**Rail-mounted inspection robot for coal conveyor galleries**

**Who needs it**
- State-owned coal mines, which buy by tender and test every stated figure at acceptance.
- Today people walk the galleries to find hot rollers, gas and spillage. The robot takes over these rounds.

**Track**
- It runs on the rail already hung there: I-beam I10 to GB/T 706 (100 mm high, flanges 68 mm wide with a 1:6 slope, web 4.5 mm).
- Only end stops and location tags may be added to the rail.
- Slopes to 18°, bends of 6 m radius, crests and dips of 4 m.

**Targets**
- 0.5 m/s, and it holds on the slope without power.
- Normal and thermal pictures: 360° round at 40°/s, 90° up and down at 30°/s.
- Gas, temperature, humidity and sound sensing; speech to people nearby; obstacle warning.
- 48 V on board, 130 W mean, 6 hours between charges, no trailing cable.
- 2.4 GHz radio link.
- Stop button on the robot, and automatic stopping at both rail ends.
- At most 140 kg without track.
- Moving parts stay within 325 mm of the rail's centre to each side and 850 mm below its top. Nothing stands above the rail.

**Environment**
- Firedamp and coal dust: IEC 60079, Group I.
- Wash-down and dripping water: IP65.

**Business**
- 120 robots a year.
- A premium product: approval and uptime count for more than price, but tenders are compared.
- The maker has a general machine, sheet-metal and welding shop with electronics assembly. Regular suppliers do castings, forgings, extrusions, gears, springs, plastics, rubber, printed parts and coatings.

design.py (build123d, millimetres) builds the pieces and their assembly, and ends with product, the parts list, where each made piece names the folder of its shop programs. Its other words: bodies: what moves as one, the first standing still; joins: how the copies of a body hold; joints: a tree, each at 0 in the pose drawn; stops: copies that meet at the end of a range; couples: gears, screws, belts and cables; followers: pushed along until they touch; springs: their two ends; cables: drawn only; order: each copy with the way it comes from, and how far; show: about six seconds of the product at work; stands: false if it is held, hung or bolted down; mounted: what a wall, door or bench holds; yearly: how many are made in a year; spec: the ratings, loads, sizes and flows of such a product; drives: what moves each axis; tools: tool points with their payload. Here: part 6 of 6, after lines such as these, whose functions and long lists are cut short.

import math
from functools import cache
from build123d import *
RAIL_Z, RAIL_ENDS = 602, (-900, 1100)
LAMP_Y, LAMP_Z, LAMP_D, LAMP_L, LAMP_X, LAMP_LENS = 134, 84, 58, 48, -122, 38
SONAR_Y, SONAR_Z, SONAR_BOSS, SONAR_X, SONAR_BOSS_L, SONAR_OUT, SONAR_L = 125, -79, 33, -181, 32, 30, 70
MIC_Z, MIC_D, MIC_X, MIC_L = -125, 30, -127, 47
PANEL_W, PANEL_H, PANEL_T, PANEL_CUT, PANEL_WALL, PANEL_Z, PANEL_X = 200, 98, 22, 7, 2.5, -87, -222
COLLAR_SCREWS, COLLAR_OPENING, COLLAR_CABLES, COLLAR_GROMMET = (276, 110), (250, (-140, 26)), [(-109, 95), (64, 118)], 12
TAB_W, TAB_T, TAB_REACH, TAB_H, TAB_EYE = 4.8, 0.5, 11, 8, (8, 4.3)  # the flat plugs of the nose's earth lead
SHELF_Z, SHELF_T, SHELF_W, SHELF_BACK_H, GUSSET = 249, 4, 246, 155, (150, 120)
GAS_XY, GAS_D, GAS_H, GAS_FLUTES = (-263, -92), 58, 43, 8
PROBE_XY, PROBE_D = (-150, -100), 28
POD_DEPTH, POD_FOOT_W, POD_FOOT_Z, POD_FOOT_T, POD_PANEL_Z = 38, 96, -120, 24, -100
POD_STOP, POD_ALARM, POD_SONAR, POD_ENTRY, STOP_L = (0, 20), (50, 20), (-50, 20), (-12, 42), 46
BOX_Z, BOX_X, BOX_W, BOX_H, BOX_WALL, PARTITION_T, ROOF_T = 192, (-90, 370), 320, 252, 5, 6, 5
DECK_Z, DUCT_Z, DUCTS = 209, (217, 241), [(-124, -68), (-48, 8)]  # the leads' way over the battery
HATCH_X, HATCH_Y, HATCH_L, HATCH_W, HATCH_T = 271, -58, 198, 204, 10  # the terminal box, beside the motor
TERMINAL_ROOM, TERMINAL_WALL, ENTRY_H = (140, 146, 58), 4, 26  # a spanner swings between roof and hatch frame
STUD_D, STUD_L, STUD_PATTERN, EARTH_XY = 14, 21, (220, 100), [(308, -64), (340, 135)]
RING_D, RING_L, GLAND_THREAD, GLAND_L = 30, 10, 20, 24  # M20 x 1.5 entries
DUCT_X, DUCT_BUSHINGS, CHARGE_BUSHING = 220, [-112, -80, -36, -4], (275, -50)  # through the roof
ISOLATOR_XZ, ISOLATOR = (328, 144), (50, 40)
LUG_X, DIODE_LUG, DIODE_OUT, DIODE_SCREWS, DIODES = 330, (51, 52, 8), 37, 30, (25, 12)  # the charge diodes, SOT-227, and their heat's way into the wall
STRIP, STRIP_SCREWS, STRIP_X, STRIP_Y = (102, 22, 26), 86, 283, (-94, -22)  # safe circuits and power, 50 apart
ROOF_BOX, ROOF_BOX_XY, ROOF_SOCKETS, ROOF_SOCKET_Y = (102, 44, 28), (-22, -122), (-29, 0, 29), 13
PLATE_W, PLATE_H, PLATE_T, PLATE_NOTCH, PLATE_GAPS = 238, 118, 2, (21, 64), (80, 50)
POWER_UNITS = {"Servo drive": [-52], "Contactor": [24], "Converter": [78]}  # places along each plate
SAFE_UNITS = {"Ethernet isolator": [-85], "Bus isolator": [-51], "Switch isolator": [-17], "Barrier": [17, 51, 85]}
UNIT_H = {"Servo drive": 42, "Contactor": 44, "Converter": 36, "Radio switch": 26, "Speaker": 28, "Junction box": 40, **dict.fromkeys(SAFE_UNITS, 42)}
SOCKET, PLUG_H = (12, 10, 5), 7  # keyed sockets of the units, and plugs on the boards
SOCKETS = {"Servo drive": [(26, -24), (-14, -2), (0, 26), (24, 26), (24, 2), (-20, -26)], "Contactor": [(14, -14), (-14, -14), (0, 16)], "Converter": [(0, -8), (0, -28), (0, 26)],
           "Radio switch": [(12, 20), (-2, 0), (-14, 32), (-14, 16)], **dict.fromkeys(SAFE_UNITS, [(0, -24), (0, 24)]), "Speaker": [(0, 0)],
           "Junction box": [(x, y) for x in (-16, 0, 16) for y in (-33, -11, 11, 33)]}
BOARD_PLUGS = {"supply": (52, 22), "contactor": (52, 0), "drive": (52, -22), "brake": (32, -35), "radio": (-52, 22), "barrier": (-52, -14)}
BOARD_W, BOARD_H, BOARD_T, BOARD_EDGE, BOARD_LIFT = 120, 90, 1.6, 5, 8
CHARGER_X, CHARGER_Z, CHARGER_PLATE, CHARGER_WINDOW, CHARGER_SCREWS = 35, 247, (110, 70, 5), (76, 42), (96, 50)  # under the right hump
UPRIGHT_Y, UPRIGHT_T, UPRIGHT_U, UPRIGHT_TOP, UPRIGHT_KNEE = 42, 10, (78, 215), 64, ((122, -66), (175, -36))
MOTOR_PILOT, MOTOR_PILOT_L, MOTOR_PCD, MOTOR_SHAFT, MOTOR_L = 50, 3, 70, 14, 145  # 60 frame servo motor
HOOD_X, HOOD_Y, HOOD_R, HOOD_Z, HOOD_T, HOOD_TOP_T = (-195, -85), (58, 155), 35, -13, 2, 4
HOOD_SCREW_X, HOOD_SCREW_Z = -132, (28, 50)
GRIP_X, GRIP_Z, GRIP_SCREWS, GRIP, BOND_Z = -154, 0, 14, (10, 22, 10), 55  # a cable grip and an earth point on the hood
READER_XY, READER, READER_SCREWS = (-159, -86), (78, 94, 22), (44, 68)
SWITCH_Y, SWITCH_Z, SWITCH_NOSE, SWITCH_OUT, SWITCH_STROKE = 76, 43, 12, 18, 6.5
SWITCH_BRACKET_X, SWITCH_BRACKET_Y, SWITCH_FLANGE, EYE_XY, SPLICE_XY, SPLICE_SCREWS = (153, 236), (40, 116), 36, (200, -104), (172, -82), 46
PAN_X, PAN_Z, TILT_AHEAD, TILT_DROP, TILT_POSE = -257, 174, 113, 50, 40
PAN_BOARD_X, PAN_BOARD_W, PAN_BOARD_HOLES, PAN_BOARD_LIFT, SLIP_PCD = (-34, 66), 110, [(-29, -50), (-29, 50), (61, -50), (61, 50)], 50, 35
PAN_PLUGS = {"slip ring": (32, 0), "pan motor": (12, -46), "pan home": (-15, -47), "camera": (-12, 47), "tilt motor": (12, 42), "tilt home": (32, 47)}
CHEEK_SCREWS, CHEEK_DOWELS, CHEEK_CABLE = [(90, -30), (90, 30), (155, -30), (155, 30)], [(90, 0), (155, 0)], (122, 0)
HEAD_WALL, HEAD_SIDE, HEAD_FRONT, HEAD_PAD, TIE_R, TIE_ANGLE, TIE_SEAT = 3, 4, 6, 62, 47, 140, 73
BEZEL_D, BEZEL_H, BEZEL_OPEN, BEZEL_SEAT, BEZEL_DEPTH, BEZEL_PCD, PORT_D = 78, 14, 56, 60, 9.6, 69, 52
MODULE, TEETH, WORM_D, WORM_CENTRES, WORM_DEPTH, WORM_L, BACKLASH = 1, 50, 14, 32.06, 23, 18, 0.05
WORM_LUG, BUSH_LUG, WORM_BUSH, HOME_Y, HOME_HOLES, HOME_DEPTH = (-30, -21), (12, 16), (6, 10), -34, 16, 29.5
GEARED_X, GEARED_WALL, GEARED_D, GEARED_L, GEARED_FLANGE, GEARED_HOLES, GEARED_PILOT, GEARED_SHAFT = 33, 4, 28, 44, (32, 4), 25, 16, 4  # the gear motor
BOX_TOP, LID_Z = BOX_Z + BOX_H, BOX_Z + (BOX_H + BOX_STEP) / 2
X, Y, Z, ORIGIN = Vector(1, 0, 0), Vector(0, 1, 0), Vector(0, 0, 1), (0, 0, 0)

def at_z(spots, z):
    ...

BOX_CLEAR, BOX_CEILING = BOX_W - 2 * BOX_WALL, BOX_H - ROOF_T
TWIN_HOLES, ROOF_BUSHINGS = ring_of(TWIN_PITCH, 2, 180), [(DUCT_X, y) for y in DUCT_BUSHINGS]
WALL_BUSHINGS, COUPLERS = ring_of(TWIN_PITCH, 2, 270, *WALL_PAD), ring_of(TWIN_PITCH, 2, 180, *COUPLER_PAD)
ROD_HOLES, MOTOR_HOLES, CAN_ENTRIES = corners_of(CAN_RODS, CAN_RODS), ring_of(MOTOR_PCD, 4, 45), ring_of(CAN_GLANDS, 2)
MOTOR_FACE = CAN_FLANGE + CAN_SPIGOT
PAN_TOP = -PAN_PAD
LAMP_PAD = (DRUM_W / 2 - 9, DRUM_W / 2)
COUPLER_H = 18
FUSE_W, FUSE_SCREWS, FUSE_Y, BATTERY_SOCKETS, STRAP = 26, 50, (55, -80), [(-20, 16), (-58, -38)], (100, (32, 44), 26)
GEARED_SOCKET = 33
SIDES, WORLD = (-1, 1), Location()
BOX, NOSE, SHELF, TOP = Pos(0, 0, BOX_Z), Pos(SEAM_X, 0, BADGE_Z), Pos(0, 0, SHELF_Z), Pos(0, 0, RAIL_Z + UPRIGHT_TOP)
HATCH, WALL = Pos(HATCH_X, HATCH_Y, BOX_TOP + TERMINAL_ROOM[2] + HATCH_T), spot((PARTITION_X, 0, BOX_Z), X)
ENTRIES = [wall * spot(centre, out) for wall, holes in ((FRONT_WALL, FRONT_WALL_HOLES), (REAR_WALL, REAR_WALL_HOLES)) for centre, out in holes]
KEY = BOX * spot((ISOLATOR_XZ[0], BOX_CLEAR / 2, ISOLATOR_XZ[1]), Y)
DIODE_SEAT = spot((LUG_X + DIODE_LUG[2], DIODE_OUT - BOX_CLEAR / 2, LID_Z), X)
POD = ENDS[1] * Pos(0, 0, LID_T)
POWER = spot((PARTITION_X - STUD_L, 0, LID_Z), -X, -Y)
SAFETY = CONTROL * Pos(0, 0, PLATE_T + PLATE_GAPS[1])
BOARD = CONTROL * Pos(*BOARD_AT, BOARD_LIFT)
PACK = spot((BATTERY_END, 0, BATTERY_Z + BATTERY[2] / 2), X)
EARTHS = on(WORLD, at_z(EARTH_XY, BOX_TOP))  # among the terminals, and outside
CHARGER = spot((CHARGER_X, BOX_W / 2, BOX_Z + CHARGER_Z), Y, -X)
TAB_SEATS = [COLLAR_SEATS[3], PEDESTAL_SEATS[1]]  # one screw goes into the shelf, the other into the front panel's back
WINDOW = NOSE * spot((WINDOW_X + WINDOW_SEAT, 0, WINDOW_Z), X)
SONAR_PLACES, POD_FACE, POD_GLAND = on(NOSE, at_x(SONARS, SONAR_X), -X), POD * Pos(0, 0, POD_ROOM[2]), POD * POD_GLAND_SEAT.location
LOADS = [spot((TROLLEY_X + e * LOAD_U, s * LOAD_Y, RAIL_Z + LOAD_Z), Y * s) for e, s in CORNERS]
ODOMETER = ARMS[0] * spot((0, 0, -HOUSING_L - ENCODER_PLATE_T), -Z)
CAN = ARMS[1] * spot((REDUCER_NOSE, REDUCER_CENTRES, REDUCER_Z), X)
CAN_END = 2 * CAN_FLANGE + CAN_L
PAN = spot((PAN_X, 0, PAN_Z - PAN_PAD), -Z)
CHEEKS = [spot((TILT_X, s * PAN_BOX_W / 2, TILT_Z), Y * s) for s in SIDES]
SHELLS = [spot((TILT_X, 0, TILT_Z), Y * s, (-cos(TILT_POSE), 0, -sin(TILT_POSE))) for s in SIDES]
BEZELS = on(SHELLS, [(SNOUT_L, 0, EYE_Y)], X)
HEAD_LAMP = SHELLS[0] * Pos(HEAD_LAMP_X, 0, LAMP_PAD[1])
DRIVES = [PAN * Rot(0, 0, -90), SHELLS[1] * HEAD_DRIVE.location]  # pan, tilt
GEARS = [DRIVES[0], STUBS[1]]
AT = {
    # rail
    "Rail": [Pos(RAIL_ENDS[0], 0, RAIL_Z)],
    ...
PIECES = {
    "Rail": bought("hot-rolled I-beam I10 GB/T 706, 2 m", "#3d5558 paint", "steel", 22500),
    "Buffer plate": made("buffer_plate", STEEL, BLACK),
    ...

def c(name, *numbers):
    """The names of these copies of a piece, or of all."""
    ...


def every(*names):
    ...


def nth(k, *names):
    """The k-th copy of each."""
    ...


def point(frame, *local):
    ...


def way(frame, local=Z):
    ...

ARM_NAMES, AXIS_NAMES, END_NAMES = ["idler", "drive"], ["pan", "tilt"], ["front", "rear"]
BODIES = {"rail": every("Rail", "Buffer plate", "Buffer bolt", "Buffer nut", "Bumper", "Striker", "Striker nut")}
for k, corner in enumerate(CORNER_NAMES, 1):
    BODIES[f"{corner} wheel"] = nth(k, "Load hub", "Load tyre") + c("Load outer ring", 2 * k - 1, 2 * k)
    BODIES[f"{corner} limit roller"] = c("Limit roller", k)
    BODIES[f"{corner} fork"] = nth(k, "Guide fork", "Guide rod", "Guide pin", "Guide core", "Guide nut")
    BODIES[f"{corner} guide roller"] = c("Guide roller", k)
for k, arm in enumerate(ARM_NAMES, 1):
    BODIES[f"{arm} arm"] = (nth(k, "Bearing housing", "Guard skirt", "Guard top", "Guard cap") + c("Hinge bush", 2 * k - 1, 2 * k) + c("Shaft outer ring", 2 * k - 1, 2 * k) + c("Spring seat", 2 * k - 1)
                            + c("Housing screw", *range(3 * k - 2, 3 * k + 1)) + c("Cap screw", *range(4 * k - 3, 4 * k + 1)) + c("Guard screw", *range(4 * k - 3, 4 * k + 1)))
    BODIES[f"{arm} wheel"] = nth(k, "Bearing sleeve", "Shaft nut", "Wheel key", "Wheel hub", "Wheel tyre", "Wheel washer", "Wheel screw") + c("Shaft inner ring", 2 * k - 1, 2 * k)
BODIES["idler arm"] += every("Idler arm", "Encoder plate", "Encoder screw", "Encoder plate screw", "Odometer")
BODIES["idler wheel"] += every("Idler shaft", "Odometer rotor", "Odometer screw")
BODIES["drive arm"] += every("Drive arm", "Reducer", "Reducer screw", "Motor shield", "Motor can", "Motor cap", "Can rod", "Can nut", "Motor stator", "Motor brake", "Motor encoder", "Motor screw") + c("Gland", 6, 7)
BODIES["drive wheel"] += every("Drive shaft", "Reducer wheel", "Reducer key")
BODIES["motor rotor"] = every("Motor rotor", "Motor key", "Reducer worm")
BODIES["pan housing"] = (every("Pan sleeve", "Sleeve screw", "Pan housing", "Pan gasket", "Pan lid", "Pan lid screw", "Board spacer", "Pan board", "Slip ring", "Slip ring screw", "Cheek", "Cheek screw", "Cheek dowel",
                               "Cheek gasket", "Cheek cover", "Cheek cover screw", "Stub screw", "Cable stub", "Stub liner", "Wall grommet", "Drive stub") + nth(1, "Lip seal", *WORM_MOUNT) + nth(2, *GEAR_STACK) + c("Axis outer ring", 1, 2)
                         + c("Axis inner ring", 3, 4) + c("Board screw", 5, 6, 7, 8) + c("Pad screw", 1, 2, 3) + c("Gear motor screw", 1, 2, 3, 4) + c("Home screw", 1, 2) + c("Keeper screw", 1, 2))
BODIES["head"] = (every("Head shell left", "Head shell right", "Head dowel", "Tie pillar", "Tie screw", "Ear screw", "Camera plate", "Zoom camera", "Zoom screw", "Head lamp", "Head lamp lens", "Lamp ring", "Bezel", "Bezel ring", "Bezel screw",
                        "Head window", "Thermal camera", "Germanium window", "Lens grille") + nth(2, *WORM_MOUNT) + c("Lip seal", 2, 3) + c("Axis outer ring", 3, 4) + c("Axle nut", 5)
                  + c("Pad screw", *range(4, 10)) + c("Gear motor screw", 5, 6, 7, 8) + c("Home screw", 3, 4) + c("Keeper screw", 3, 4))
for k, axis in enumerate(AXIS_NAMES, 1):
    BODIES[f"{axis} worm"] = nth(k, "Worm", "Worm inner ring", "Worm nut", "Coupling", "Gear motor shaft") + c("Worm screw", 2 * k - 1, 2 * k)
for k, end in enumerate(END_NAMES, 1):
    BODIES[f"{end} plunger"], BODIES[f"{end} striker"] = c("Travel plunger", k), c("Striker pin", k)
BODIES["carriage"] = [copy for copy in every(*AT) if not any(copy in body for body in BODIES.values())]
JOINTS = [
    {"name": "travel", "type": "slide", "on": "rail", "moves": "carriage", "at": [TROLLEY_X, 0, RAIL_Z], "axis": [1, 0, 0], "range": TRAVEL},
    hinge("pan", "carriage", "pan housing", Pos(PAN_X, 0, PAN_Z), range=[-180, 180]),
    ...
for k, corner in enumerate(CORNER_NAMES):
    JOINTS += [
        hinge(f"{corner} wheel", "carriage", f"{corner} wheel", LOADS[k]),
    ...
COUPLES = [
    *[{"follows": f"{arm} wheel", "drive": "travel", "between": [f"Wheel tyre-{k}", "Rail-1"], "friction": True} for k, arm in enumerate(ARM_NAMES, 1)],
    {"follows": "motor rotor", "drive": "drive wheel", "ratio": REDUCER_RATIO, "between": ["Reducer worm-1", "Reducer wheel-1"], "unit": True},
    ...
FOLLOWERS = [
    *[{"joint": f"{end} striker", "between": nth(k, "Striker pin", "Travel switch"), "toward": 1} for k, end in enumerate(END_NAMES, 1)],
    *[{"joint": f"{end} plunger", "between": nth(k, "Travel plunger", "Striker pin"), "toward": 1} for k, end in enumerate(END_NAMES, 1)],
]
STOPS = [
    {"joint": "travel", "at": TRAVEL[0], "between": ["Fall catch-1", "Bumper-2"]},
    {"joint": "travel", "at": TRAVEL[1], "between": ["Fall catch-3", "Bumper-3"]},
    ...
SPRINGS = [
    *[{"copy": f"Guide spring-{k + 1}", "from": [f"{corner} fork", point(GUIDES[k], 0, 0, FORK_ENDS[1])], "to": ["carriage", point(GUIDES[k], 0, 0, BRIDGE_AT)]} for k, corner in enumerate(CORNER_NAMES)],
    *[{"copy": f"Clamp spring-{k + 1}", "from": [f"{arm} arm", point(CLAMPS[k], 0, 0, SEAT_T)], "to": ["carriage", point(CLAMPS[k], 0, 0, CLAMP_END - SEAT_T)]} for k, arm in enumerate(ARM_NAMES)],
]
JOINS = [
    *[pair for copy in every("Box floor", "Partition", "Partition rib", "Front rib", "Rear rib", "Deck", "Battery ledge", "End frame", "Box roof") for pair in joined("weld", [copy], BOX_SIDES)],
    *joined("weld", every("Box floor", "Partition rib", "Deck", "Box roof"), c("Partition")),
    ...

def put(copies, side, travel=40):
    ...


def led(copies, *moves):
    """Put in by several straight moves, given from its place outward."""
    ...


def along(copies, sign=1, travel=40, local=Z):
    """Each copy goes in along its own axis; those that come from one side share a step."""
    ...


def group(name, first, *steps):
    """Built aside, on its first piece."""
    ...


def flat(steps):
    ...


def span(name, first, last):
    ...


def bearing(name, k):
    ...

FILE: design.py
def box_steps():
    return [
        # Rings and pads go on the loose plates, where the torch gets all round them
        group("partition", c("Partition"), along(c("Twin pad", 1)), along(span("Stud", 9, 16)), put(c("Partition rib"), X)),
        group("front wall", c("Terminal wall front"), along(c("Bushing ring", 1))),
        group("rear wall", c("Terminal wall rear"), along(span("Bushing ring", 2, 5))),
        group("terminal box", ["@front wall"], put(["@rear wall"], Z, 70), put(c("Hatch frame"), Z)),
        group("roof", c("Box roof"), along(every("Trolley pad", "Duct pad") + c("Twin pad", 2) + c("Bushing ring", 6)), put(["@terminal box"], Z), along(span("Stud", 17, 24), 1, 80)),
        group("left side", c("Box side"), put(c("Diode lug"), Y)),
        group("right side", c("Isolator side"), along(c("Bushing ring", 7))),
        put(["@left side"], -Y, 70), put(["@partition"], Z, 260), put(every("Front rib", "Rear rib", "Battery ledge"), Y, 330), put(c("Deck"), Y, 330), put(["@right side"], Y),
        along(c("End frame")), put(["@roof"], Z), put(span("Cover bracket", 1, 6), -Y), put(span("Cover bracket", 7, 12) + c("Charger plate"), Y),
        along(c("Bracket nut"), 1, 3),
        put(span("Line bushing", 1, 2), -X, 240), along(span("Line bushing", 3, 7) + c("Antenna coupler"), 1, 90), led(c("Gland", 1), -X * 17, -Y * 90), along(span("Gland", 2, 5)),
        put(every("Terminal strip", "Signal strip", "Roof junction"), Z, 70), along(c("Terminal screw") + c("Earth washer"), 1, 70), along(c("Earth screw"), 1, 70),
        put(c("Charger"), Y), along(c("Charger screw")),
        group("power", c("Power plate"), along(span("Plate nut", 1, 6)), along(every(*POWER_UNITS)), along(span("Unit screw", 1, 6))),
        put(["@power"], -X, 260), along(c("Plate spacer"), 1, 260),
        group("control", c("Control plate"), along(c("Board standoff"), -1), along(span("Plate nut", 7, 8)), along(every("Radio switch", "Control board")), along(span("Unit screw", 7, 8) + span("Board screw", 1, 4))),
        put(["@control"], -X, 160), along(c("Short spacer"), 1, 160),
        group("safe", c("Safe plate"), along(span("Plate nut", 9, 20)), along(every(*SAFE_UNITS)), along(span("Unit screw", 9, 20))),
        put(["@safe"], -X, 100), along(c("Plate screw"), 1, 100),
        led(c("Charge diodes"), X * 2, Y * 10, X * 60), along(c("Diode screw"), 1, 60),  # on heat-sink paste
        led(c("Key switch"), -Y * 70, X * 100), led(c("Battery runner"), Z * 20, X * 240), put(c("Battery pad", 1), X, 260), along(c("Battery rod"), 1, 260), put(c("Battery"), X, 260),
        *[step for k in (1, 2) for step in (group(f"bar {k}", c("Battery bar", k), put(c("Battery pad", k + 1), -X)), put([f"@bar {k}"], X, 60))],
        along(c("Battery nut")), put(every("Fuse", "Charge fuse"), X, 60), along(span("Unit screw", 21, 24), 1, 60),
        *[step for k, side in ((1, -X), (2, X)) for step in (group(f"lid {k}", c("End lid", k), along(span("Stud", 4 * k - 3, 4 * k)), put(c("End cord", k), -side)), put([f"@lid {k}"], side))],
        # The outside cables are in their glands and on their terminals before the hatch shuts; their far ends are joined later
        put(c("Hatch cord"), Z), put(c("Hatch lid"), Z), along(c("Lid screw")),
    ]


def corner_steps(k):
    """Load wheel, limit roller and guide roller of one upright."""
    out, wheel, fork = Vector(*way(LOADS[k - 1])), f"wheel {k}", f"fork {k}"
    return [
        put(nth(k, "Limit stud", "Limit roller"), -out, 26), along(c("Limit washer", k)), along(c("Fine nut", k + 2)),
        group(wheel, c("Load hub", k), put(c("Load tyre", k), out), put(bearing("Load", 2 * k - 1), -out), put(c("Axle spacer", 2 * k - 1), out), put(bearing("Load", 2 * k), out)),
        put([f"@{wheel}"], Z, 80), put(c("Axle spacer", 2 * k), Z, 60), put(c("Load axle", k), out, 60), led(c("Axle nut", k), -out * 6.5, Z * 80),
        group(fork, c("Guide fork", k), put(nth(k, "Guide core", "Guide roller"), -out), put(c("Guide pin", k), Z), put(c("Guide rod", k), out)),
        put([f"@{fork}"], out), put(c("Guide spring", k), out, 60), put(span("Guide pillar", 2 * k - 1, 2 * k), out), put(c("Guide bridge", k), out),
        along(span("Bridge screw", 2 * k - 1, 2 * k), 1, 80), along(c("Guide nut", k)),
    ]


def arm_steps(k):
    name, out = ARM_NAMES[k - 1].capitalize(), Y * SIDES[k - 1]
    if k == 1:
        under = [group("odometer", c("Encoder plate"), put(every("Odometer", "Odometer rotor"), -Z), along(c("Encoder screw"))), put(["@odometer"], -Z, 70), along(c("Encoder plate screw"), 1, 70), along(c("Odometer screw"))]
    else:
        under = [put(c("Reducer key"), X, 20), put(every("Reducer", "Reducer wheel", "Reducer worm"), -Z, 80), along(c("Reducer screw"), 1, 70)]
    return [
        group(f"spindle {k}", c("Bearing housing", k), put(bearing("Shaft", 2 * k), -Z), put(c("Bearing sleeve", k), Z), put(bearing("Shaft", 2 * k - 1), Z), put(c(f"{name} shaft"), Z, 150),
              along(c("Shaft nut", k), 1, 80), under),
        group(f"guard {k}", c("Guard skirt", k), put(c("Guard top", k), Z), put(c("Guard cap", k), Z), along(span("Cap screw", 4 * k - 3, 4 * k))),
        group(f"tyre {k}", c("Wheel hub", k), put(c("Wheel tyre", k), Z)),
        group(f"arm {k}", c(f"{name} arm"), along(span("Hinge bush", 2 * k - 1, 2 * k)), put([f"@spindle {k}"], -Z, 80), along(span("Housing screw", 3 * k - 2, 3 * k), 1, 50),
              along(c("Wheel key", k), 1, 20, X), put([f"@tyre {k}"], Z), put(c("Wheel washer", k), Z), along(c("Wheel screw", k)), put([f"@guard {k}"], Z, 90), along(span("Guard screw", 4 * k - 3, 4 * k)),
              *([] if k == 1 else [
                  group("motor", c("Motor shield"), put(every("Motor stator", "Motor rotor", "Motor brake", "Motor encoder"), X, 70), along(c("Motor screw"), 1, 160), along(c("Motor key"), 1, 20, X)),
                  put(["@motor"], X), put(c("Motor can"), X, 180), put(c("Motor cap"), X), along(c("Can rod"), 1, 240), along(c("Can nut") + c("Gland", 6, 7))])),
        put([f"@arm {k}"], out, 120), put(c("Hinge pin", k), Z, 80), put(c("Hinge clip", k), out),
        along(c("Clamp rod", k), 1, 140), put(c("Spring seat", 2 * k - 1), out, 110), put(c("Clamp spring", k), out, 110), put(c("Spring seat", 2 * k), out, 50), along(c("Clamp nut", k)), along(c("Clamp lock nut", k)),
    ]


def trolley_steps():
    return [
        group("frame", c("Trolley base"), put(c("Cross web"), Z, 100), put(c("Upright"), Z, 100), put(c("Hinge lug", 1, 2), -Y), put(c("Hinge lug", 3, 4), Y)),
        put(["@frame"], Z), put(c("Base washer"), Z, 10), along(c("Base bolt")), along(c("Towing eye")), along(c("Eye nut")),
        *[[group(f"park {k}", c("Parking screw", k), along(c("Parking nut", k), -1, 50)), put([f"@park {k}"], side)] for k, side in ((1, -Y), (2, Y))],
        *[step for k in (1, 2, 3, 4) for step in corner_steps(k)], put(c("Fall catch", 1, 2), -X), put(c("Fall catch", 3, 4), X), along(c("Catch screw")),
        *arm_steps(1), *arm_steps(2),
        group("hood", c("Hood skirt"), put(c("Hood top"), Z), put(nth(1, "Travel switch", "Travel plunger"), X, 28), along(c("Sensor nut", 7)), put(c("Hood box"), -Z, 70),
              put(c("Cable grip"), Y, 20), along(c("Hood box screw")), along(c("Bond nut"), 1, 20)),
        put(["@hood"], Z, 90), along(c("Hood screw")), put(c("Tag reader"), Z), along(c("Reader screw")),
        group("rear switch", c("Switch bracket"), put(nth(2, "Travel switch", "Travel plunger"), -X), along(c("Sensor nut", 8) + c("Line eye")), along(c("Line eye nut")), put(c("Splice box"), Z), along(span("Unit screw", 29, 30))),
        put(["@rear switch"], Z, 60), along(c("Bracket screw")),
    ]


def worm_steps(k):
    """A worm drive, built on its bracket; with the wheel in mesh it goes on the shaft and onto its pads."""
    inward, motor = Vector(*way(DRIVES[k - 1])), Vector(*way(DRIVES[k - 1], X))
    return [
        group(f"worm shaft {k}", c("Worm", k), put(bearing("Worm", k), -motor), along(c("Worm nut", k))),
        group(f"gear motor {k}", nth(k, "Gear motor", "Gear motor shaft"), put(c("Coupling", k), -motor), along(c("Worm screw", 2 * k), 1, 8)),
        group(f"worm {k}", c("Worm bracket", k), put(c("Worm bush", k), -motor, 60), put([f"@worm shaft {k}"], -motor, 80), along(c("Bearing keeper", k)), along(span("Keeper screw", 2 * k - 1, 2 * k)),
              put([f"@gear motor {k}"], motor), along(span("Gear motor screw", 4 * k - 3, 4 * k), 1, 60), along(c("Worm screw", 2 * k - 1), 1, 8),
              led(c("Worm wheel", k), Vector(*way(DRIVES[k - 1], -Y)) * 3, inward * 60)),
        led(c("Gear key", k), Vector(*way(GEARS[k - 1], X)) * 4, inward * 100), put([f"@worm {k}"], inward, 100), along(span("Pad screw", 3 * k - 2, 3 * k), 1, 100),
        *[put(c(name, k), inward, 100) for name in ("Flag spacer", "Home flag", "Gear nut")],
        led(c("Home switch", k), Vector(*way(DRIVES[k - 1], -X)) * 24, inward * 100), along(span("Home screw", 2 * k - 1, 2 * k), 1, 100),
    ]


def window_steps(k, *stack):
    ahead = Vector(*way(BEZELS[0]))
    return [*[put([copy], ahead, 60) for copy in (f"Bezel ring-{k}", *stack, f"Bezel-{k}")], along(span("Bezel screw", 4 * k - 3, 4 * k))]


def camera_steps():
    return [
        group("right half", c("Head shell right"), put(bearing("Axis", 4), Y), put(c("Lip seal", 3), Y), put(c("Drive stub"), Y, 80), *worm_steps(2), put(every("Tie pillar", "Head dowel"), -Y, 90), along(c("Tie screw", 3, 4)),
              *window_steps(2, "Thermal camera-1", "Bezel ring-3", "Germanium window-1", "Lens grille-1")),
        group("zoom", c("Camera plate"), put(c("Zoom camera"), Y), along(c("Zoom screw"))),
        group("left half", c("Head shell left"), put(bearing("Axis", 3), -Y), put(c("Lip seal", 2), -Y), put(c("Cable stub"), -Y), put(c("Stub liner"), -Y), put(c("Lamp ring"), -Y), put(every("Head lamp", "Head lamp lens"), -Y),
              along(c("Axle nut", 5), 1, 90), put(["@zoom"], Y, 90), along(span("Pad screw", 7, 9), 1, 90), *window_steps(1, "Head window-1")),
        group("head", ["@right half"], put(["@left half"], -Y, 90), along(c("Tie screw", 1, 2) + c("Ear screw")), put(c("Cheek", 2), Y), along(span("Stub screw", 4, 6))),
        group("slip ring", c("Pan board"), put(every("Slip ring", "Slip ring rotor"), Z), along(c("Slip ring screw"))),
        group("sleeve", c("Pan sleeve"), put(bearing("Axis", 1), Z), put(c("Pan spacer"), -Z), put(bearing("Axis", 2), -Z), put(c("Lip seal", 1), Z)),
        group("camera", c("Pan housing"), along(c("Cheek dowel")), put(["@sleeve"], Z), along(c("Sleeve screw"), 1, 100), put(c("Pan spindle"), Z, 100), *worm_steps(1),
              along(c("Board spacer"), 1, 100), put(["@slip ring"], -Z, 60), along(span("Board screw", 5, 8)),
              put(["@head"], Y, 200), put(c("Cheek", 1), -Y), along(span("Stub screw", 1, 3) + c("Cheek screw")), put(c("Wall grommet"), -Y),
              # Leads are threaded with their contacts crimped on, and these snap into their plugs afterwards; only then do the covers go on
              *[[group(f"cheek cover {k}", c("Cheek cover", k), put(c("Cheek gasket", k), -side)), put([f"@cheek cover {k}"], side)] for k, side in ((1, -Y), (2, Y))], along(c("Cheek cover screw")),
              group("pan lid", c("Pan lid"), put(c("Pan gasket"), Z)), put(["@pan lid"], -Z), along(c("Pan lid screw")),
              put(c("Camera flange"), Z), along(c("Neck screw"))),
        put(["@camera"], -Z), along(c("Camera screw"), 1, 20),
    ]


def panel_steps(k, side):
    return [group(f"panel {k}", c("Panel back", k), along(span("Panel nut", 4 * k - 3, 4 * k) + span("Plate nut", 4 * k + 17, 4 * k + 20), 1, 10),
                  put(c("Panel grommet", k), side), put(c("Antenna", k), side), put(c("Panel cover", k), side), along(span("Panel screw", 4 * k - 3, 4 * k))), put([f"@panel {k}"], side)]


def skin_steps():
    return [
        group("shelf", c("Nose shelf"), put(c("Shelf gusset"), -X), put(every("Speaker", "Junction box"), Z), along(span("Unit screw", 25, 28))),
        put(["@shelf"], -X), along(span("Stud screw", 1, 4), 1, 220),
        group("collar", c("Collar"), put(c("Collar back"), X), along(c("Collar grommet") + span("Insert", 1, 4))), put(["@collar"], -X, 200), along(c("Earth tab", 1)), along(c("Collar screw")), put(c("Probe"), -Z), led(c("Fine nut", 2), Z * 20, -X * 200), put(c("Gas sensor"), Z),
        group("gas guard", c("Gas guard"), put(c("Gas filter"), -Z)), put(["@gas guard"], -Z), *camera_steps(),
        group("nose", c("Nose"), along(span("Insert", 5, 7)), put(c("Window ring", 2), X), put(c("Nose window"), X), put(c("Window ring", 1), X), put(c("Nose camera"), X), along(c("Nose camera screw")),
              *[step for k in (1, 2) for step in lamp_steps(k) + sonar_steps(k, -X)],
              put(c("Microphone"), -X, 60), along(c("Fine nut", 1)), *panel_steps(1, -X), along(c("Earth tab", 2)), along(span("Pedestal screw", 1, 4))),
        put(["@nose"], -X, 160), along(c("Nose screw"), 1, 15),
        group("tail", c("Tail pod"), *sonar_steps(3, X), put(every("Stop button", "Alarm"), X, 60), along(c("Button nut"), 1, 80), along(c("Pod gland")), along(c("Gland nut"), 1, 10),
              *panel_steps(2, X), along(span("Pedestal screw", 5, 8))),
        put(c("Pod gasket"), X), put(["@tail"], X), along(c("Pod washer")), along(span("Stud screw", 5, 8)),
        *[step for first, name, side in ((1, "Lower cover left", -Y), (4, "Upper cover left", -Y), (7, "Lower cover right", Y), (10, "Upper cover right", Y))
          for step in (put(c(name), side, 60), along(span("Cover screw", first, first + 2), 1, 12))],
    ]


def lamp_steps(k):
    return [group(f"lamp {k}", c("Lamp fairing", k), put(nth(k, "Lamp", "Lamp lens"), -X), along(span("Lamp screw", 2 * k - 1, 2 * k), 1, 12)), put([f"@lamp {k}"], -X, 120)]


def sonar_steps(k, side):
    return [group(f"sonar {k}", c("Sonar", k), put(c("Sensor nut", k), -side, 60)), put([f"@sonar {k}"], side, 60), put(c("Sensor nut", k + 3), -side, 80 if k == 3 else 40)]


ORDER = flat([
    group("robot", c("Box floor"), *box_steps(), *trolley_steps(), *skin_steps()),
    {"put": c("Rail")}, put(["@robot"], -X, 1300),
    put(c("Buffer plate", 1), -X), put(c("Buffer plate", 2), X),
    *[[group(f"clamp {k}", c("Buffer bolt", k), along(c("Buffer nut", k), -1)), put([f"@clamp {k}"], -Z)] for k in (1, 2, 3, 4)], along(c("Bumper")),
    *[[put(nth(k, "Striker", "Striker pin"), side, 180), along(c("Striker nut", k), 1, 200)] for k, side in ((1, -X), (2, X))],
])


def run(d, finish, *legs):
    """A cable of straights and bends of 3.3 diameters. A leg is a body and the corners on it; from one leg to the next the cable hangs free."""
    through = []
    for body, corners in legs:
        ways = [(b - a).normalized() for a, b in zip(corners, corners[1:])]
        marks = [(corners[0], ways[0])]
        for corner, a, b in zip(corners[1:], ways, ways[1:]):
            back = 3.3 * d * math.tan(math.radians(a.get_angle(b)) / 2)
            marks += [(corner - a * back, a), (corner + b * back, b)] if back > 0.1 else []
        through += [[body, [round(v, 2) for v in p], [round(v, 4) for v in heading]] for p, heading in [*marks, (corners[-1], ways[-1])]]
    return {"d": d, "finish": finish, "through": through}


def via(frame, *corners):
    return [(frame * Pos(*corner)).position for corner in corners]


def lead(d, finish, *parts):
    """A cable that lies on the carriage all the way."""
    return run(d, finish, ("carriage", [corner for part in parts for corner in part]))


def out_of(unit, k, rise, aside=0, copy=0):
    """From a unit's socket, straight out."""
    (x, y), z = SOCKETS[unit][k], UNIT_H[unit] + SOCKET[2]
    return via(AT[unit][copy], (x + aside, y, z), (x + aside, y, z + rise))


def into(unit, k, rise, aside=0, copy=0):
    return out_of(unit, k, rise, aside, copy)[::-1]


def plug(board, xy, rise):
    return via(board, (*xy, BOARD_T + PLUG_H + rise), (*xy, BOARD_T + PLUG_H))


DUCT_WAY, ENTRY_Z, STRIP_Z = DUCT_Z[0] + 4, BOX_H + ENTRY_H, BOX_H + STUD_L + 20  # levels in the duct and in the terminal box
SAFE_SIDES, POWER_SIDES = [(y - STRIP[1] / 2, y + STRIP[1] / 2) for y in STRIP_Y]
SAFE_ROW, ROOF_TOP = [(name, k) for name, xs in SAFE_UNITS.items() for k in range(len(xs))], AT["Roof junction"][0]


def to_strip(bushing, *corners, aside=(0, 0)):
    """From under the roof up through a bushing, and round to a strip's side."""
    way_up = (bushing[0] + aside[0], bushing[1] + aside[1])
    return via(BOX, (*way_up, DUCT_WAY), *at_z([way_up, *corners], STRIP_Z))


def into_entry(k, reach, inside=20):
    """Through a gland of the terminal box."""
    return via(ENTRIES[k], (0, 0, RING_L + GLAND_L + reach), (0, 0, -inside))


def loom(row, k):
    """The cores that pass from each safe unit of a row to the next."""
    return [lead(3, GREY if k == 0 else SAFE, out_of(a, k, 11, 4, i), into(b, k, 11, -4, j)) for (a, i), (b, j) in zip(row, row[1:])]


def roof_socket(k, rise):
    return via(ROOF_TOP, *[(ROOF_SOCKETS[k], -ROOF_SOCKET_Y, ROOF_BOX[2] + SOCKET[2] + z) for z in (rise, 0)])


def roof_end(end, side, reach):
    return via(ROOF_TOP, *[(end * (ROOF_BOX[0] / 2 + SOCKET[2] + x), side * ROOF_SOCKET_Y, ROOF_BOX[2] / 2) for x in (reach, 0)])


def coupler(k, rise):
    return via(AT["Antenna coupler"][k], (0, 0, COUPLER_H), (0, 0, COUPLER_H + rise))


def off_tab(k, rise):
    return via(TAB_SEATS[k], *[(TAB_REACH - TAB_T / 2, 0, TAB_H + z) for z in (0, rise)])


def motor_lead(d, k, entry, reach, inside, *further):
    """From the motor's socket through the can's gland; it hangs free to the terminal box."""
    start, end = via(CAN, (CAN_ENTRIES[k][0], 0, MOTOR_FACE + MOTOR_L + SOCKET[2]), (CAN_ENTRIES[k][0], 0, CAN_END + GLAND_L + 4)), into_entry(entry, reach, inside)
    halfway = Vector(end[0].X, (start[1].Y + end[0].Y) / 2, (start[1].Z + end[0].Z) / 2)
    return run(d, DARK, ("drive arm", start), ("carriage", [halfway, *end, *further]))


def head_lead(name, d, aside, depth, corners):
    """From the pan board through the left cheek and its stub; it twists in the free length beyond the stub."""
    (x, y), rise, over = CHEEK_CABLE, PAN_TOP + TILT_DROP + aside, 14
    inside = plug(AT["Pan board"][0], PAN_PLUGS[name], over)[::-1] + via(PAN, (x - TILT_AHEAD + aside, 70, PAN_BOARD_LIFT + BOARD_T + PLUG_H + over), (x - TILT_AHEAD + aside, 70, rise))
    cheek = via(CHEEKS[0], (x + aside, y - aside, 13.5), (0, -aside, 13.5), (0, -aside, -6))
    return run(d, DARK, ("pan housing", inside + cheek), ("head", via(CHEEKS[0], (0, -aside, -44), (0, -aside, depth)) + corners))


RED, DARK, GREY, SAFE, EARTH = "#c0281e plastic", "black rubber", "#c9c9bd plastic", "#2f6fc4 plastic", "#8fb51d plastic"
(BRAKE_X, BRAKE_Y), COUPLER_WAYS = BOARD_PLUGS["brake"], [POWER.position.X - x for x, _ in COUPLERS]
RAIL_FRAME, PAN_BOARD, GEARED_LEAD = Pos(0, 0, RAIL_Z), AT["Pan board"][0], (GEARED_X + GEARED_SOCKET, WORM_CENTRES)

# 48 V: battery (20 Ah, 30 A) - fuse 30 A - key isolator 40 A - contactor 50 A - servo drive (15 A, 30 A peak), in 4 mm2. With the key off,
#   nothing outside the battery's chamber is live. The receiver charges with 54 V 4 A, in 1.5 mm2, through two diodes on the chamber's wall
#   and a fuse on the battery, so its cable is dead but at the dock.
# 12 V, 8 A: converter, fed in 2.5 mm2 between isolator and contactor - control board (fuse 6.3 A) - contactor coil (0.3 A), radio (0.4 A), three safe supplies.
# Safe 12 V, 3 x 2 A: one for the nose (1.6 A); one for the head's cameras and lamp, the pan board's logic, tail and trolley (1.3 A); one for both gear motors,
#   which the pan board holds to 1.7 A together. Nose, camera head, tail and trolley are not flameproof: every powered unit in them is certified Ex ib I,
#   and plain contacts need no certificate. The pan board feeds the zoom camera, and the thermal camera with the lamp, each through a fuse and two diodes.
#   A supply allows 38 uF, or half of that beside inductance. The nose's ten units come to 10 uF. Zoom camera 2, thermal camera, lamp, sonar, alarm, tag reader
#   and odometer 1 each, and the pan board's logic 2.5 come to 10.5. The motors' bridges hold 11 uF, and a winding 0.15 mJ, of 0.525.
#   Ethernet, RS-485, the odometer's pulses and the stop loop leave the box through their isolators, the antennas through couplers.
# Signals: sensors, tag reader, alarm, I/O station and pan board talk RS-485 with the control board, the cameras Ethernet with the radio. The I/O station
#   switches the nose's lamps and the pan board the head's. Microphone and speaker go through the station to the nose camera's audio sockets.
# Travel: the motor takes 11 A rated, and the drive limits it to 14 A, the wheel's grip. A screened cable 4 G 1.5 + 2 x 0.5 feeds it and its 0.3 A brake; inside the boxes
#   its cores run without their sheath, and the brake's go by way of the control board. Another cable reads its encoder; the control board leads the drive by CAN.
# Pan and tilt: two DRV8313 bridges on the pan board, behind the slip ring, drive the gear motors; their Hall sensors and the home switches go to its inputs.
# Stop: button and both travel switches lie in series, normally closed, and hold two relays on the control board. Each feeds one of the drive's STO inputs.
#   One also holds the contactor and the gear motors' supply, but not the logic that counts their steps. The other has a contact in the brake's own lead,
#   so the spring brake falls in within 45 ms, even while a slope drives the motor and keeps the drive alive.
#   A third relay lets the controller bridge the travel switches, but not the button, to creep off a striker.
# Earth: the motor's earth core and all screens end on the earth stud among the terminals; lids and trolley meet the box on bare faces.
#   The covers' screws bear on their dissipative paint, and their insides are bare. The side covers lie on the brackets' bare flanges, tail pod and shelf on the bare ends
#   of the lids' studs, and the collar's back on bare lands of the shelf. A lead of 1.5 mm2 joins the shelf to the nose and the front panel's back, and the nose's screws
#   join the collar to these. Each panel cover is screwed to its steel back, which lies with a bare land on nose or pod.
#   From any spot of a cover to the earth stud is 1 gigohm at most, tested at 500 V on each robot.
#   The tyres are of a conductive grade, and lead static to the earthed rail, whose running faces are bare.
CABLES = [
    # battery, fuses and isolator
    lead(5, RED, via(PACK, (BATTERY_SOCKETS[0][1], -6, 9), (FUSE_Y[0] - FUSE_W / 2, -6, 9))),
    lead(5, RED, via(PACK, (FUSE_Y[0] + FUSE_W / 2, 3, 7), (BOX_CLEAR / 2 - ISOLATOR[1], 3, 7))),
    lead(5, RED, via(KEY, (-ISOLATOR[0] / 2, 0, -32), (-42, 0, -32)), via(WALL, (*WALL_BUSHINGS[0], 120), (*WALL_BUSHINGS[0], -97)), into("Contactor", 0, 25, -2)),
    lead(5, DARK, via(PACK, (8, 2, 11), (8, 24, 11), (106, 24, 11)), via(WALL, (*WALL_BUSHINGS[1], 120), (*WALL_BUSHINGS[1], -88)), into("Servo drive", 1, 18, -2)),
    # charging: plus through the diodes and the fuse, and minus
    lead(3, RED, via(PACK, (BATTERY_SOCKETS[1][0], -6, 9), (FUSE_Y[1] + FUSE_W / 2, -6, 9))),
    lead(3, RED, via(PACK, (FUSE_Y[1] - FUSE_W / 2, 7, 5)), via(DIODE_SEAT, (DIODES[0] / 2, 0, 7))),
    lead(3, RED, via(DIODE_SEAT, (-DIODES[0] / 2, 0, 7), (-25, 0, 7), (-25, BOX_Z + DUCT_WAY - LID_Z, 7)), to_strip(CHARGE_BUSHING, (274, POWER_SIDES[0]), aside=(-2, 0))),
    lead(3, DARK, via(PACK, (-54, 2, 11), (-54, BOX_Z + DUCT_WAY - PACK.position.Z, 11)), to_strip(CHARGE_BUSHING, (280, POWER_SIDES[0]), aside=(2, 0))),
    # electronics
    lead(5, RED, out_of("Contactor", 1, 17), into("Servo drive", 0, 19)),
    lead(3, RED, out_of("Contactor", 0, 11, 3.5), into("Converter", 0, 19)),
    lead(3, DARK, out_of("Converter", 1, 17), via(POWER, (66, -44, 60), (-50, -44, 60)), into("Servo drive", 1, 11, 3.5)),
    lead(4, RED, out_of("Converter", 2, 19), via(POWER, (117, 22, 62), (117, 22, 113)), plug(BOARD, BOARD_PLUGS["supply"], 14.4)),
    lead(3, DARK, out_of("Contactor", 2, 15), via(POWER, (117, 0, 66), (117, 0, 111)), plug(BOARD, BOARD_PLUGS["contactor"], 12.4)),
    lead(4, GREY, out_of("Servo drive", 4, 21), via(POWER, (60, 4, 70), (117, -22, 70), (117, -22, 113)), plug(BOARD, BOARD_PLUGS["drive"], 14.4)),  # CAN and STO
    lead(3, RED, out_of("Servo drive", 5, 13), via(POWER, (-72, -68, 62), (68, -68, 62), (68, -68, 111)), plug(BOARD, (BRAKE_X - 2, BRAKE_Y), 12.4)),  # to the brake's contact
    lead(4, GREY, out_of("Radio switch", 0, 14), plug(BOARD, BOARD_PLUGS["radio"], 30.4)),
    lead(4, GREY, out_of("Radio switch", 1, 14), via(SAFETY, (-114, 0, -5), (-114, -24, 64)), into("Ethernet isolator", 0, 15)),
    lead(5, GREY, out_of("Switch isolator", 0, 17), via(SAFETY, (-17, -63, 66), (-14, -63, -14)), plug(BOARD, BOARD_PLUGS["barrier"], 21.4)),
    *loom(SAFE_ROW[1:], 0), *loom(SAFE_ROW[:3], 1), *loom(SAFE_ROW[3:], 1),
    # through the duct to the terminal strips
    lead(5, SAFE, out_of("Switch isolator", 1, 17), via(SAFETY, (20, 60, 66), (50, 64, 20), (143, 95, -25), (143, 95, -75)), via(BOX, (110, -80, DUCT_WAY)), to_strip(ROOF_BUSHINGS[1], (252, -66), (260, SAFE_SIDES[1]))),
    lead(5, SAFE, out_of("Barrier", 1, 17, 0, 2), via(SAFETY, (116, 50, 66), (124, 58, 25), (150, 90, -20), (150, 90, -80)), via(BOX, (110, -112, DUCT_WAY)), to_strip(ROOF_BUSHINGS[0], (252, -124), (260, SAFE_SIDES[0]))),
    lead(6, GREY, out_of("Servo drive", 3, 21), via(BOX, (44, -36, DUCT_WAY)), to_strip(ROOF_BUSHINGS[2], (256, -55), (267, POWER_SIDES[0]))),
    lead(6, DARK, out_of("Servo drive", 2, 24), via(BOX, (41, -2.3, DUCT_WAY)), to_strip(ROOF_BUSHINGS[3], (264, 11), (274, POWER_SIDES[1]), aside=(0, 1.7))),
    lead(3, RED, plug(BOARD, (BRAKE_X + 2, BRAKE_Y), 21.4)[::-1], via(POWER, (107, -11, 120), (107, -11, 76)), via(BOX, (38, -7.2, DUCT_WAY)), to_strip(ROOF_BUSHINGS[3], (250, 0), (255, POWER_SIDES[1]), aside=(0, -3.2))),  # and on to the brake
    lead(3, EARTH, via(EARTHS[0], (0, 5, STUD_L + 2.5), (-8, POWER_SIDES[0] - EARTH_XY[0][1], STUD_L + 20))),
    # motor, brake and encoder; charger
    motor_lead(11, 1, 1, 38, 5),
    lead(7, DARK, via(ENTRIES[1], (0, 0, -5), (0, 0, -12)), via(BOX, (309, 7, ENTRY_Z + 8), (297, POWER_SIDES[1], ENTRY_Z + 12))),
    motor_lead(7, 0, 2, 54, 20, *via(BOX, (312, POWER_SIDES[0], ENTRY_Z + 4))),
    lead(7, DARK, via(CHARGER, (0, 13, CHARGER_PLATE[2]), (0, 13, -35)), into_entry(4, 72, TERMINAL_WALL + HATCH_Y + TERMINAL_ROOM[1] / 2 - POWER_SIDES[1])),
    # trolley: tag reader, both travel switches and odometer meet in the junction box on the roof
    lead(11, SAFE, roof_end(1, 1, 25)[::-1], into_entry(0, 25, STRIP_X - STRIP[0] / 2 - HATCH_X + TERMINAL_ROOM[0] / 2 + TERMINAL_WALL)),
    lead(5, GREY, via(TOP, (READER_XY[0] + READER[0] / 2, -118, 14), (-88, -122, 14), (-60, -135, -22)), roof_socket(0, 79)),
    lead(4, DARK, via(RAIL_FRAME, (-141, -SWITCH_Y - 14, SWITCH_Z), (-141, HOOD_T + 22 - HOOD_Y[1], SWITCH_Z))),
    lead(4, DARK, via(RAIL_FRAME, (HOOD_SCREW_X - 15, -142, 28), (-173, -142, 28), (-173, -146, GRIP_Z), (-102, -146, GRIP_Z), (-102, -137, -45), (-52, -112, -75)), roof_socket(1, 16)),
    run(5, DARK, ("idler arm", via(ODOMETER, (0, -29, 21), (0, -34, 21))), ("carriage", roof_socket(2, 4))),
    lead(4, DARK, via(TOP, (179, -SWITCH_Y - 14, SWITCH_Z - UPRIGHT_TOP), (179, -128, SWITCH_Z - UPRIGHT_TOP), (210, -128, 14), (210, SPLICE_XY[1], 14), (SPLICE_XY[0] + 15, SPLICE_XY[1], 14))),
    lead(4, DARK, via(TOP, (SPLICE_XY[0] - 15, SPLICE_XY[1], 14), (140, SPLICE_XY[1], 14), (140, -132, 14), (172, -135, -44)), roof_end(1, -1, 126)),
    # tail: the cable's cores part at the stop button
    lead(6, DARK, via(POD, (POD_STOP[0] - 6, POD_STOP[1] - 8, 36), (-30, *POD_ENTRY), (-122, *POD_ENTRY)), into_entry(3, 40, 11), via(BOX, (311, -122, ENTRY_Z + 6), (301, SAFE_SIDES[0], ENTRY_Z + 10))),
    *[lead(3, SAFE, via(POD_FACE, (POD_STOP[0] + side * 4, y, -STOP_L), (POD_STOP[0] + side * 4, y, -60), (x, y, -60), (x, y, end))) for side, (x, y), end in ((1, POD_ALARM, -26), (-1, POD_SONAR, 17 + SONAR_OUT - SONAR_L))],
    # antennas
    lead(3, DARK, out_of("Radio switch", 2, 11), via(POWER, (-135, 32, 126), (-135, 60, COUPLER_WAYS[1]), (-135, 98, COUPLER_WAYS[1]))),
    lead(3, DARK, out_of("Radio switch", 3, 11), via(POWER, (-135, 16, 126), (-135, 30, COUPLER_WAYS[0]), (-135, 98, COUPLER_WAYS[0]))),
    lead(3, DARK, coupler(1, 12), via(BOX, (10, 153, 292), (30, 153, 272), (388, 153, 272)), via(POD, (132, 60, 11), (132, -72, 11), (0, POD_PANEL_Z, 11), (0, POD_PANEL_Z, POD_DEPTH + 10))),
    lead(3, DARK, coupler(0, 30), via(NOSE, (89, *COLLAR_CABLES[1]), (20, *COLLAR_CABLES[1]), (-125, 0, -10), (-135, 0, PANEL_Z), (PANEL_X - 10, 0, PANEL_Z))),
    # nose
    lead(8, SAFE, out_of("Junction box", 11, 75), via(NOSE, (20, *COLLAR_CABLES[0])), roof_end(-1, 1, 10)),
    *[lead(4, SAFE, out_of("Junction box", k, 90), via(NOSE, (-60, s * 100, 70), (-98, s * LAMP_Y, LAMP_Z), (LAMP_X, s * LAMP_Y, LAMP_Z))) for k, s in ((4, -1), (7, 1))],
    *[lead(4, SAFE, out_of("Junction box", k, 40), via(NOSE, (-60, s * 95, -42), (-110, s * SONAR_Y, SONAR_Z), (SONAR_X + SONAR_L - SONAR_OUT, s * SONAR_Y, SONAR_Z))) for k, s in ((0, -1), (3, 1))],
    lead(3, SAFE, out_of("Junction box", 2, 20), via(NOSE, (-92, 20, -62), (-101, 0, MIC_Z), (MIC_X + 11, 0, MIC_Z))),
    lead(5, SAFE, out_of("Junction box", 5, 131), via(WINDOW, (0, 0, 55))),
    lead(4, SAFE, out_of("Junction box", 9, 60), via(SHELF, (*GAS_XY, 113), (*GAS_XY, SHELF_T + 50))),
    lead(3, SAFE, out_of("Junction box", 8, 18), via(SHELF, (*PROBE_XY, 71), (*PROBE_XY, 18))),
    lead(3, SAFE, out_of("Junction box", 10, 14), via(SHELF, (-165, 60, 67)), into("Speaker", 0, 30)),
    lead(3, EARTH, off_tab(0, 50), off_tab(1, 65)[::-1]),  # plugged, like the nose's other leads, before the nose goes on
    # down the pan spindle, and on from the slip ring
    lead(4, SAFE, out_of("Junction box", 1, 27), via(SHELF, (PAN_X, 0, 80)), via(PAN, (0, 0, PAN_BOARD_LIFT - 14.5))),
    run(3, SAFE, ("pan housing", via(PAN_BOARD, (11, 0, BOARD_T + PLUG_H + 11)) + plug(PAN_BOARD, PAN_PLUGS["slip ring"], 11))),
    run(4, DARK, ("pan housing", via(DRIVES[0], (*GEARED_LEAD, WORM_DEPTH + GEARED_D / 2 + SOCKET[2]), (*GEARED_LEAD, PAN_BOARD_LIFT + BOARD_T + PLUG_H + 14)) + plug(PAN_BOARD, PAN_PLUGS["pan motor"], 14))),
    run(2, DARK, ("pan housing", via(PAN, (HOME_Y, -3, 41.5), (HOME_Y, -22, 41.5), (-15, -40, 41.5), (-15, -66, 41.5), (-15, -66, 68.6)) + plug(PAN_BOARD, PAN_PLUGS["pan home"], 10))),
    head_lead("camera", 3, -3.1, -56, via(SHELLS[0], (30, 0, 28), (40, 0, 28))),
    head_lead("tilt motor", 4, 0.5, -88, via(DRIVES[1], (*GEARED_LEAD, 64), (*GEARED_LEAD, WORM_DEPTH + GEARED_D / 2 + SOCKET[2]))),
    head_lead("tilt home", 2, 3.6, -72, via(DRIVES[1], (0, HOME_Y, 74), (0, HOME_Y, HOME_DEPTH + 14))),
    run(3, SAFE, ("head", via(SHELLS[0], (103, 0, 17), (103, 0, -17)))),

    run(2, SAFE, ("head", via(HEAD_LAMP, (0, 0, 8), (0, 0, HEAD_PAD - PLATE_T - LAMP_PAD[1])))),
]
product = {
    "name": "Rail-hung flameproof inspection robot",
    "yearly": 120,
    "pieces": PIECES,
    "bodies": BODIES,
    "joins": JOINS,
    "joints": JOINTS,
    "stops": STOPS,
    "couples": COUPLES,
    "followers": FOLLOWERS,
    "springs": SPRINGS,
    "drives": [
        # 1.27 N m x 40 x 0.7 gives 570 N at the tyre, at 3,060 rpm. A slope of 18 degrees takes 360 N, rolling 55 N, and 0.3 m/s2 another 40 N.
        # One way, traction takes 0.715 of itself off the drive arm, and both arms share that loss of the pinch of 1,650 N:
        # at a friction of 0.5 the tyre passes 700 N, and the slope needs a friction of 0.31
        {"joint": "travel", "by": ["Motor stator-1", "Motor rotor-1"], "rated": 570, "peak": 700, "speed": 500, "brake": True},
        # A gear motor gives 0.27 N m at 1.4 A and 0.32 at its limit of 1.7 A, x 50 x 0.38. With the seals, the level head takes 3 N m of the tilt;
        # a slope of 18 degrees takes 3.2 N m of the pan, and 4.2 while both speed up. The worms run in grease and lock themselves.
        # Hall sensors count every step and show a stall; presets are neared from one side, so the 0.1 degree of backlash drops out
        {"joint": "pan", "by": ["Gear motor-1", "Gear motor shaft-1"], "rated": 5.1, "peak": 6.1, "speed": 40, "brake": False},
        {"joint": "tilt", "by": ["Gear motor-2", "Gear motor shaft-2"], "rated": 5.1, "peak": 6.1, "speed": 30, "brake": False},
    ],
    "tools": [{"on": "Head window-1", "at": point(BEZELS[0], 0, 0, BEZEL_H), "payload_kg": 0}],  # it carries only its own instruments
    "cables": CABLES,
    "order": ORDER,
    "show": [
        {"light": True, "seconds": 0.4},
        {"move": {"travel": -400, "tilt": 35}, "seconds": 1.4},
        {"move": {"pan": 90, "tilt": -20}, "seconds": 1.2},
        {"move": {"travel": 420, "pan": -100, "tilt": 0}, "seconds": 2.2},
        {"move": {"pan": -30, "tilt": 75}, "seconds": 1},
        {"move": {"travel": 0, "pan": 0, "tilt": 0}, "seconds": 1.3},
    ],
    "stands": False,
    "mounted": ["Rail-1"],
    "spec": {"grams": 155000, "volts": 48, "watts": 130, "run_hours": 6, "ip": 65, "loads": [  # the mass, by which hangers are chosen, allows 10 kg for a rail brake
        {"on": "Fall catch-1", "newtons": 1100, "way": [1, 0, 0]},  # a bumper's blow at full speed
        {"on": "Towing eye-1", "newtons": 450, "way": [-1, 0, 0]},  # up a slope of 18 degrees
    ]},
}
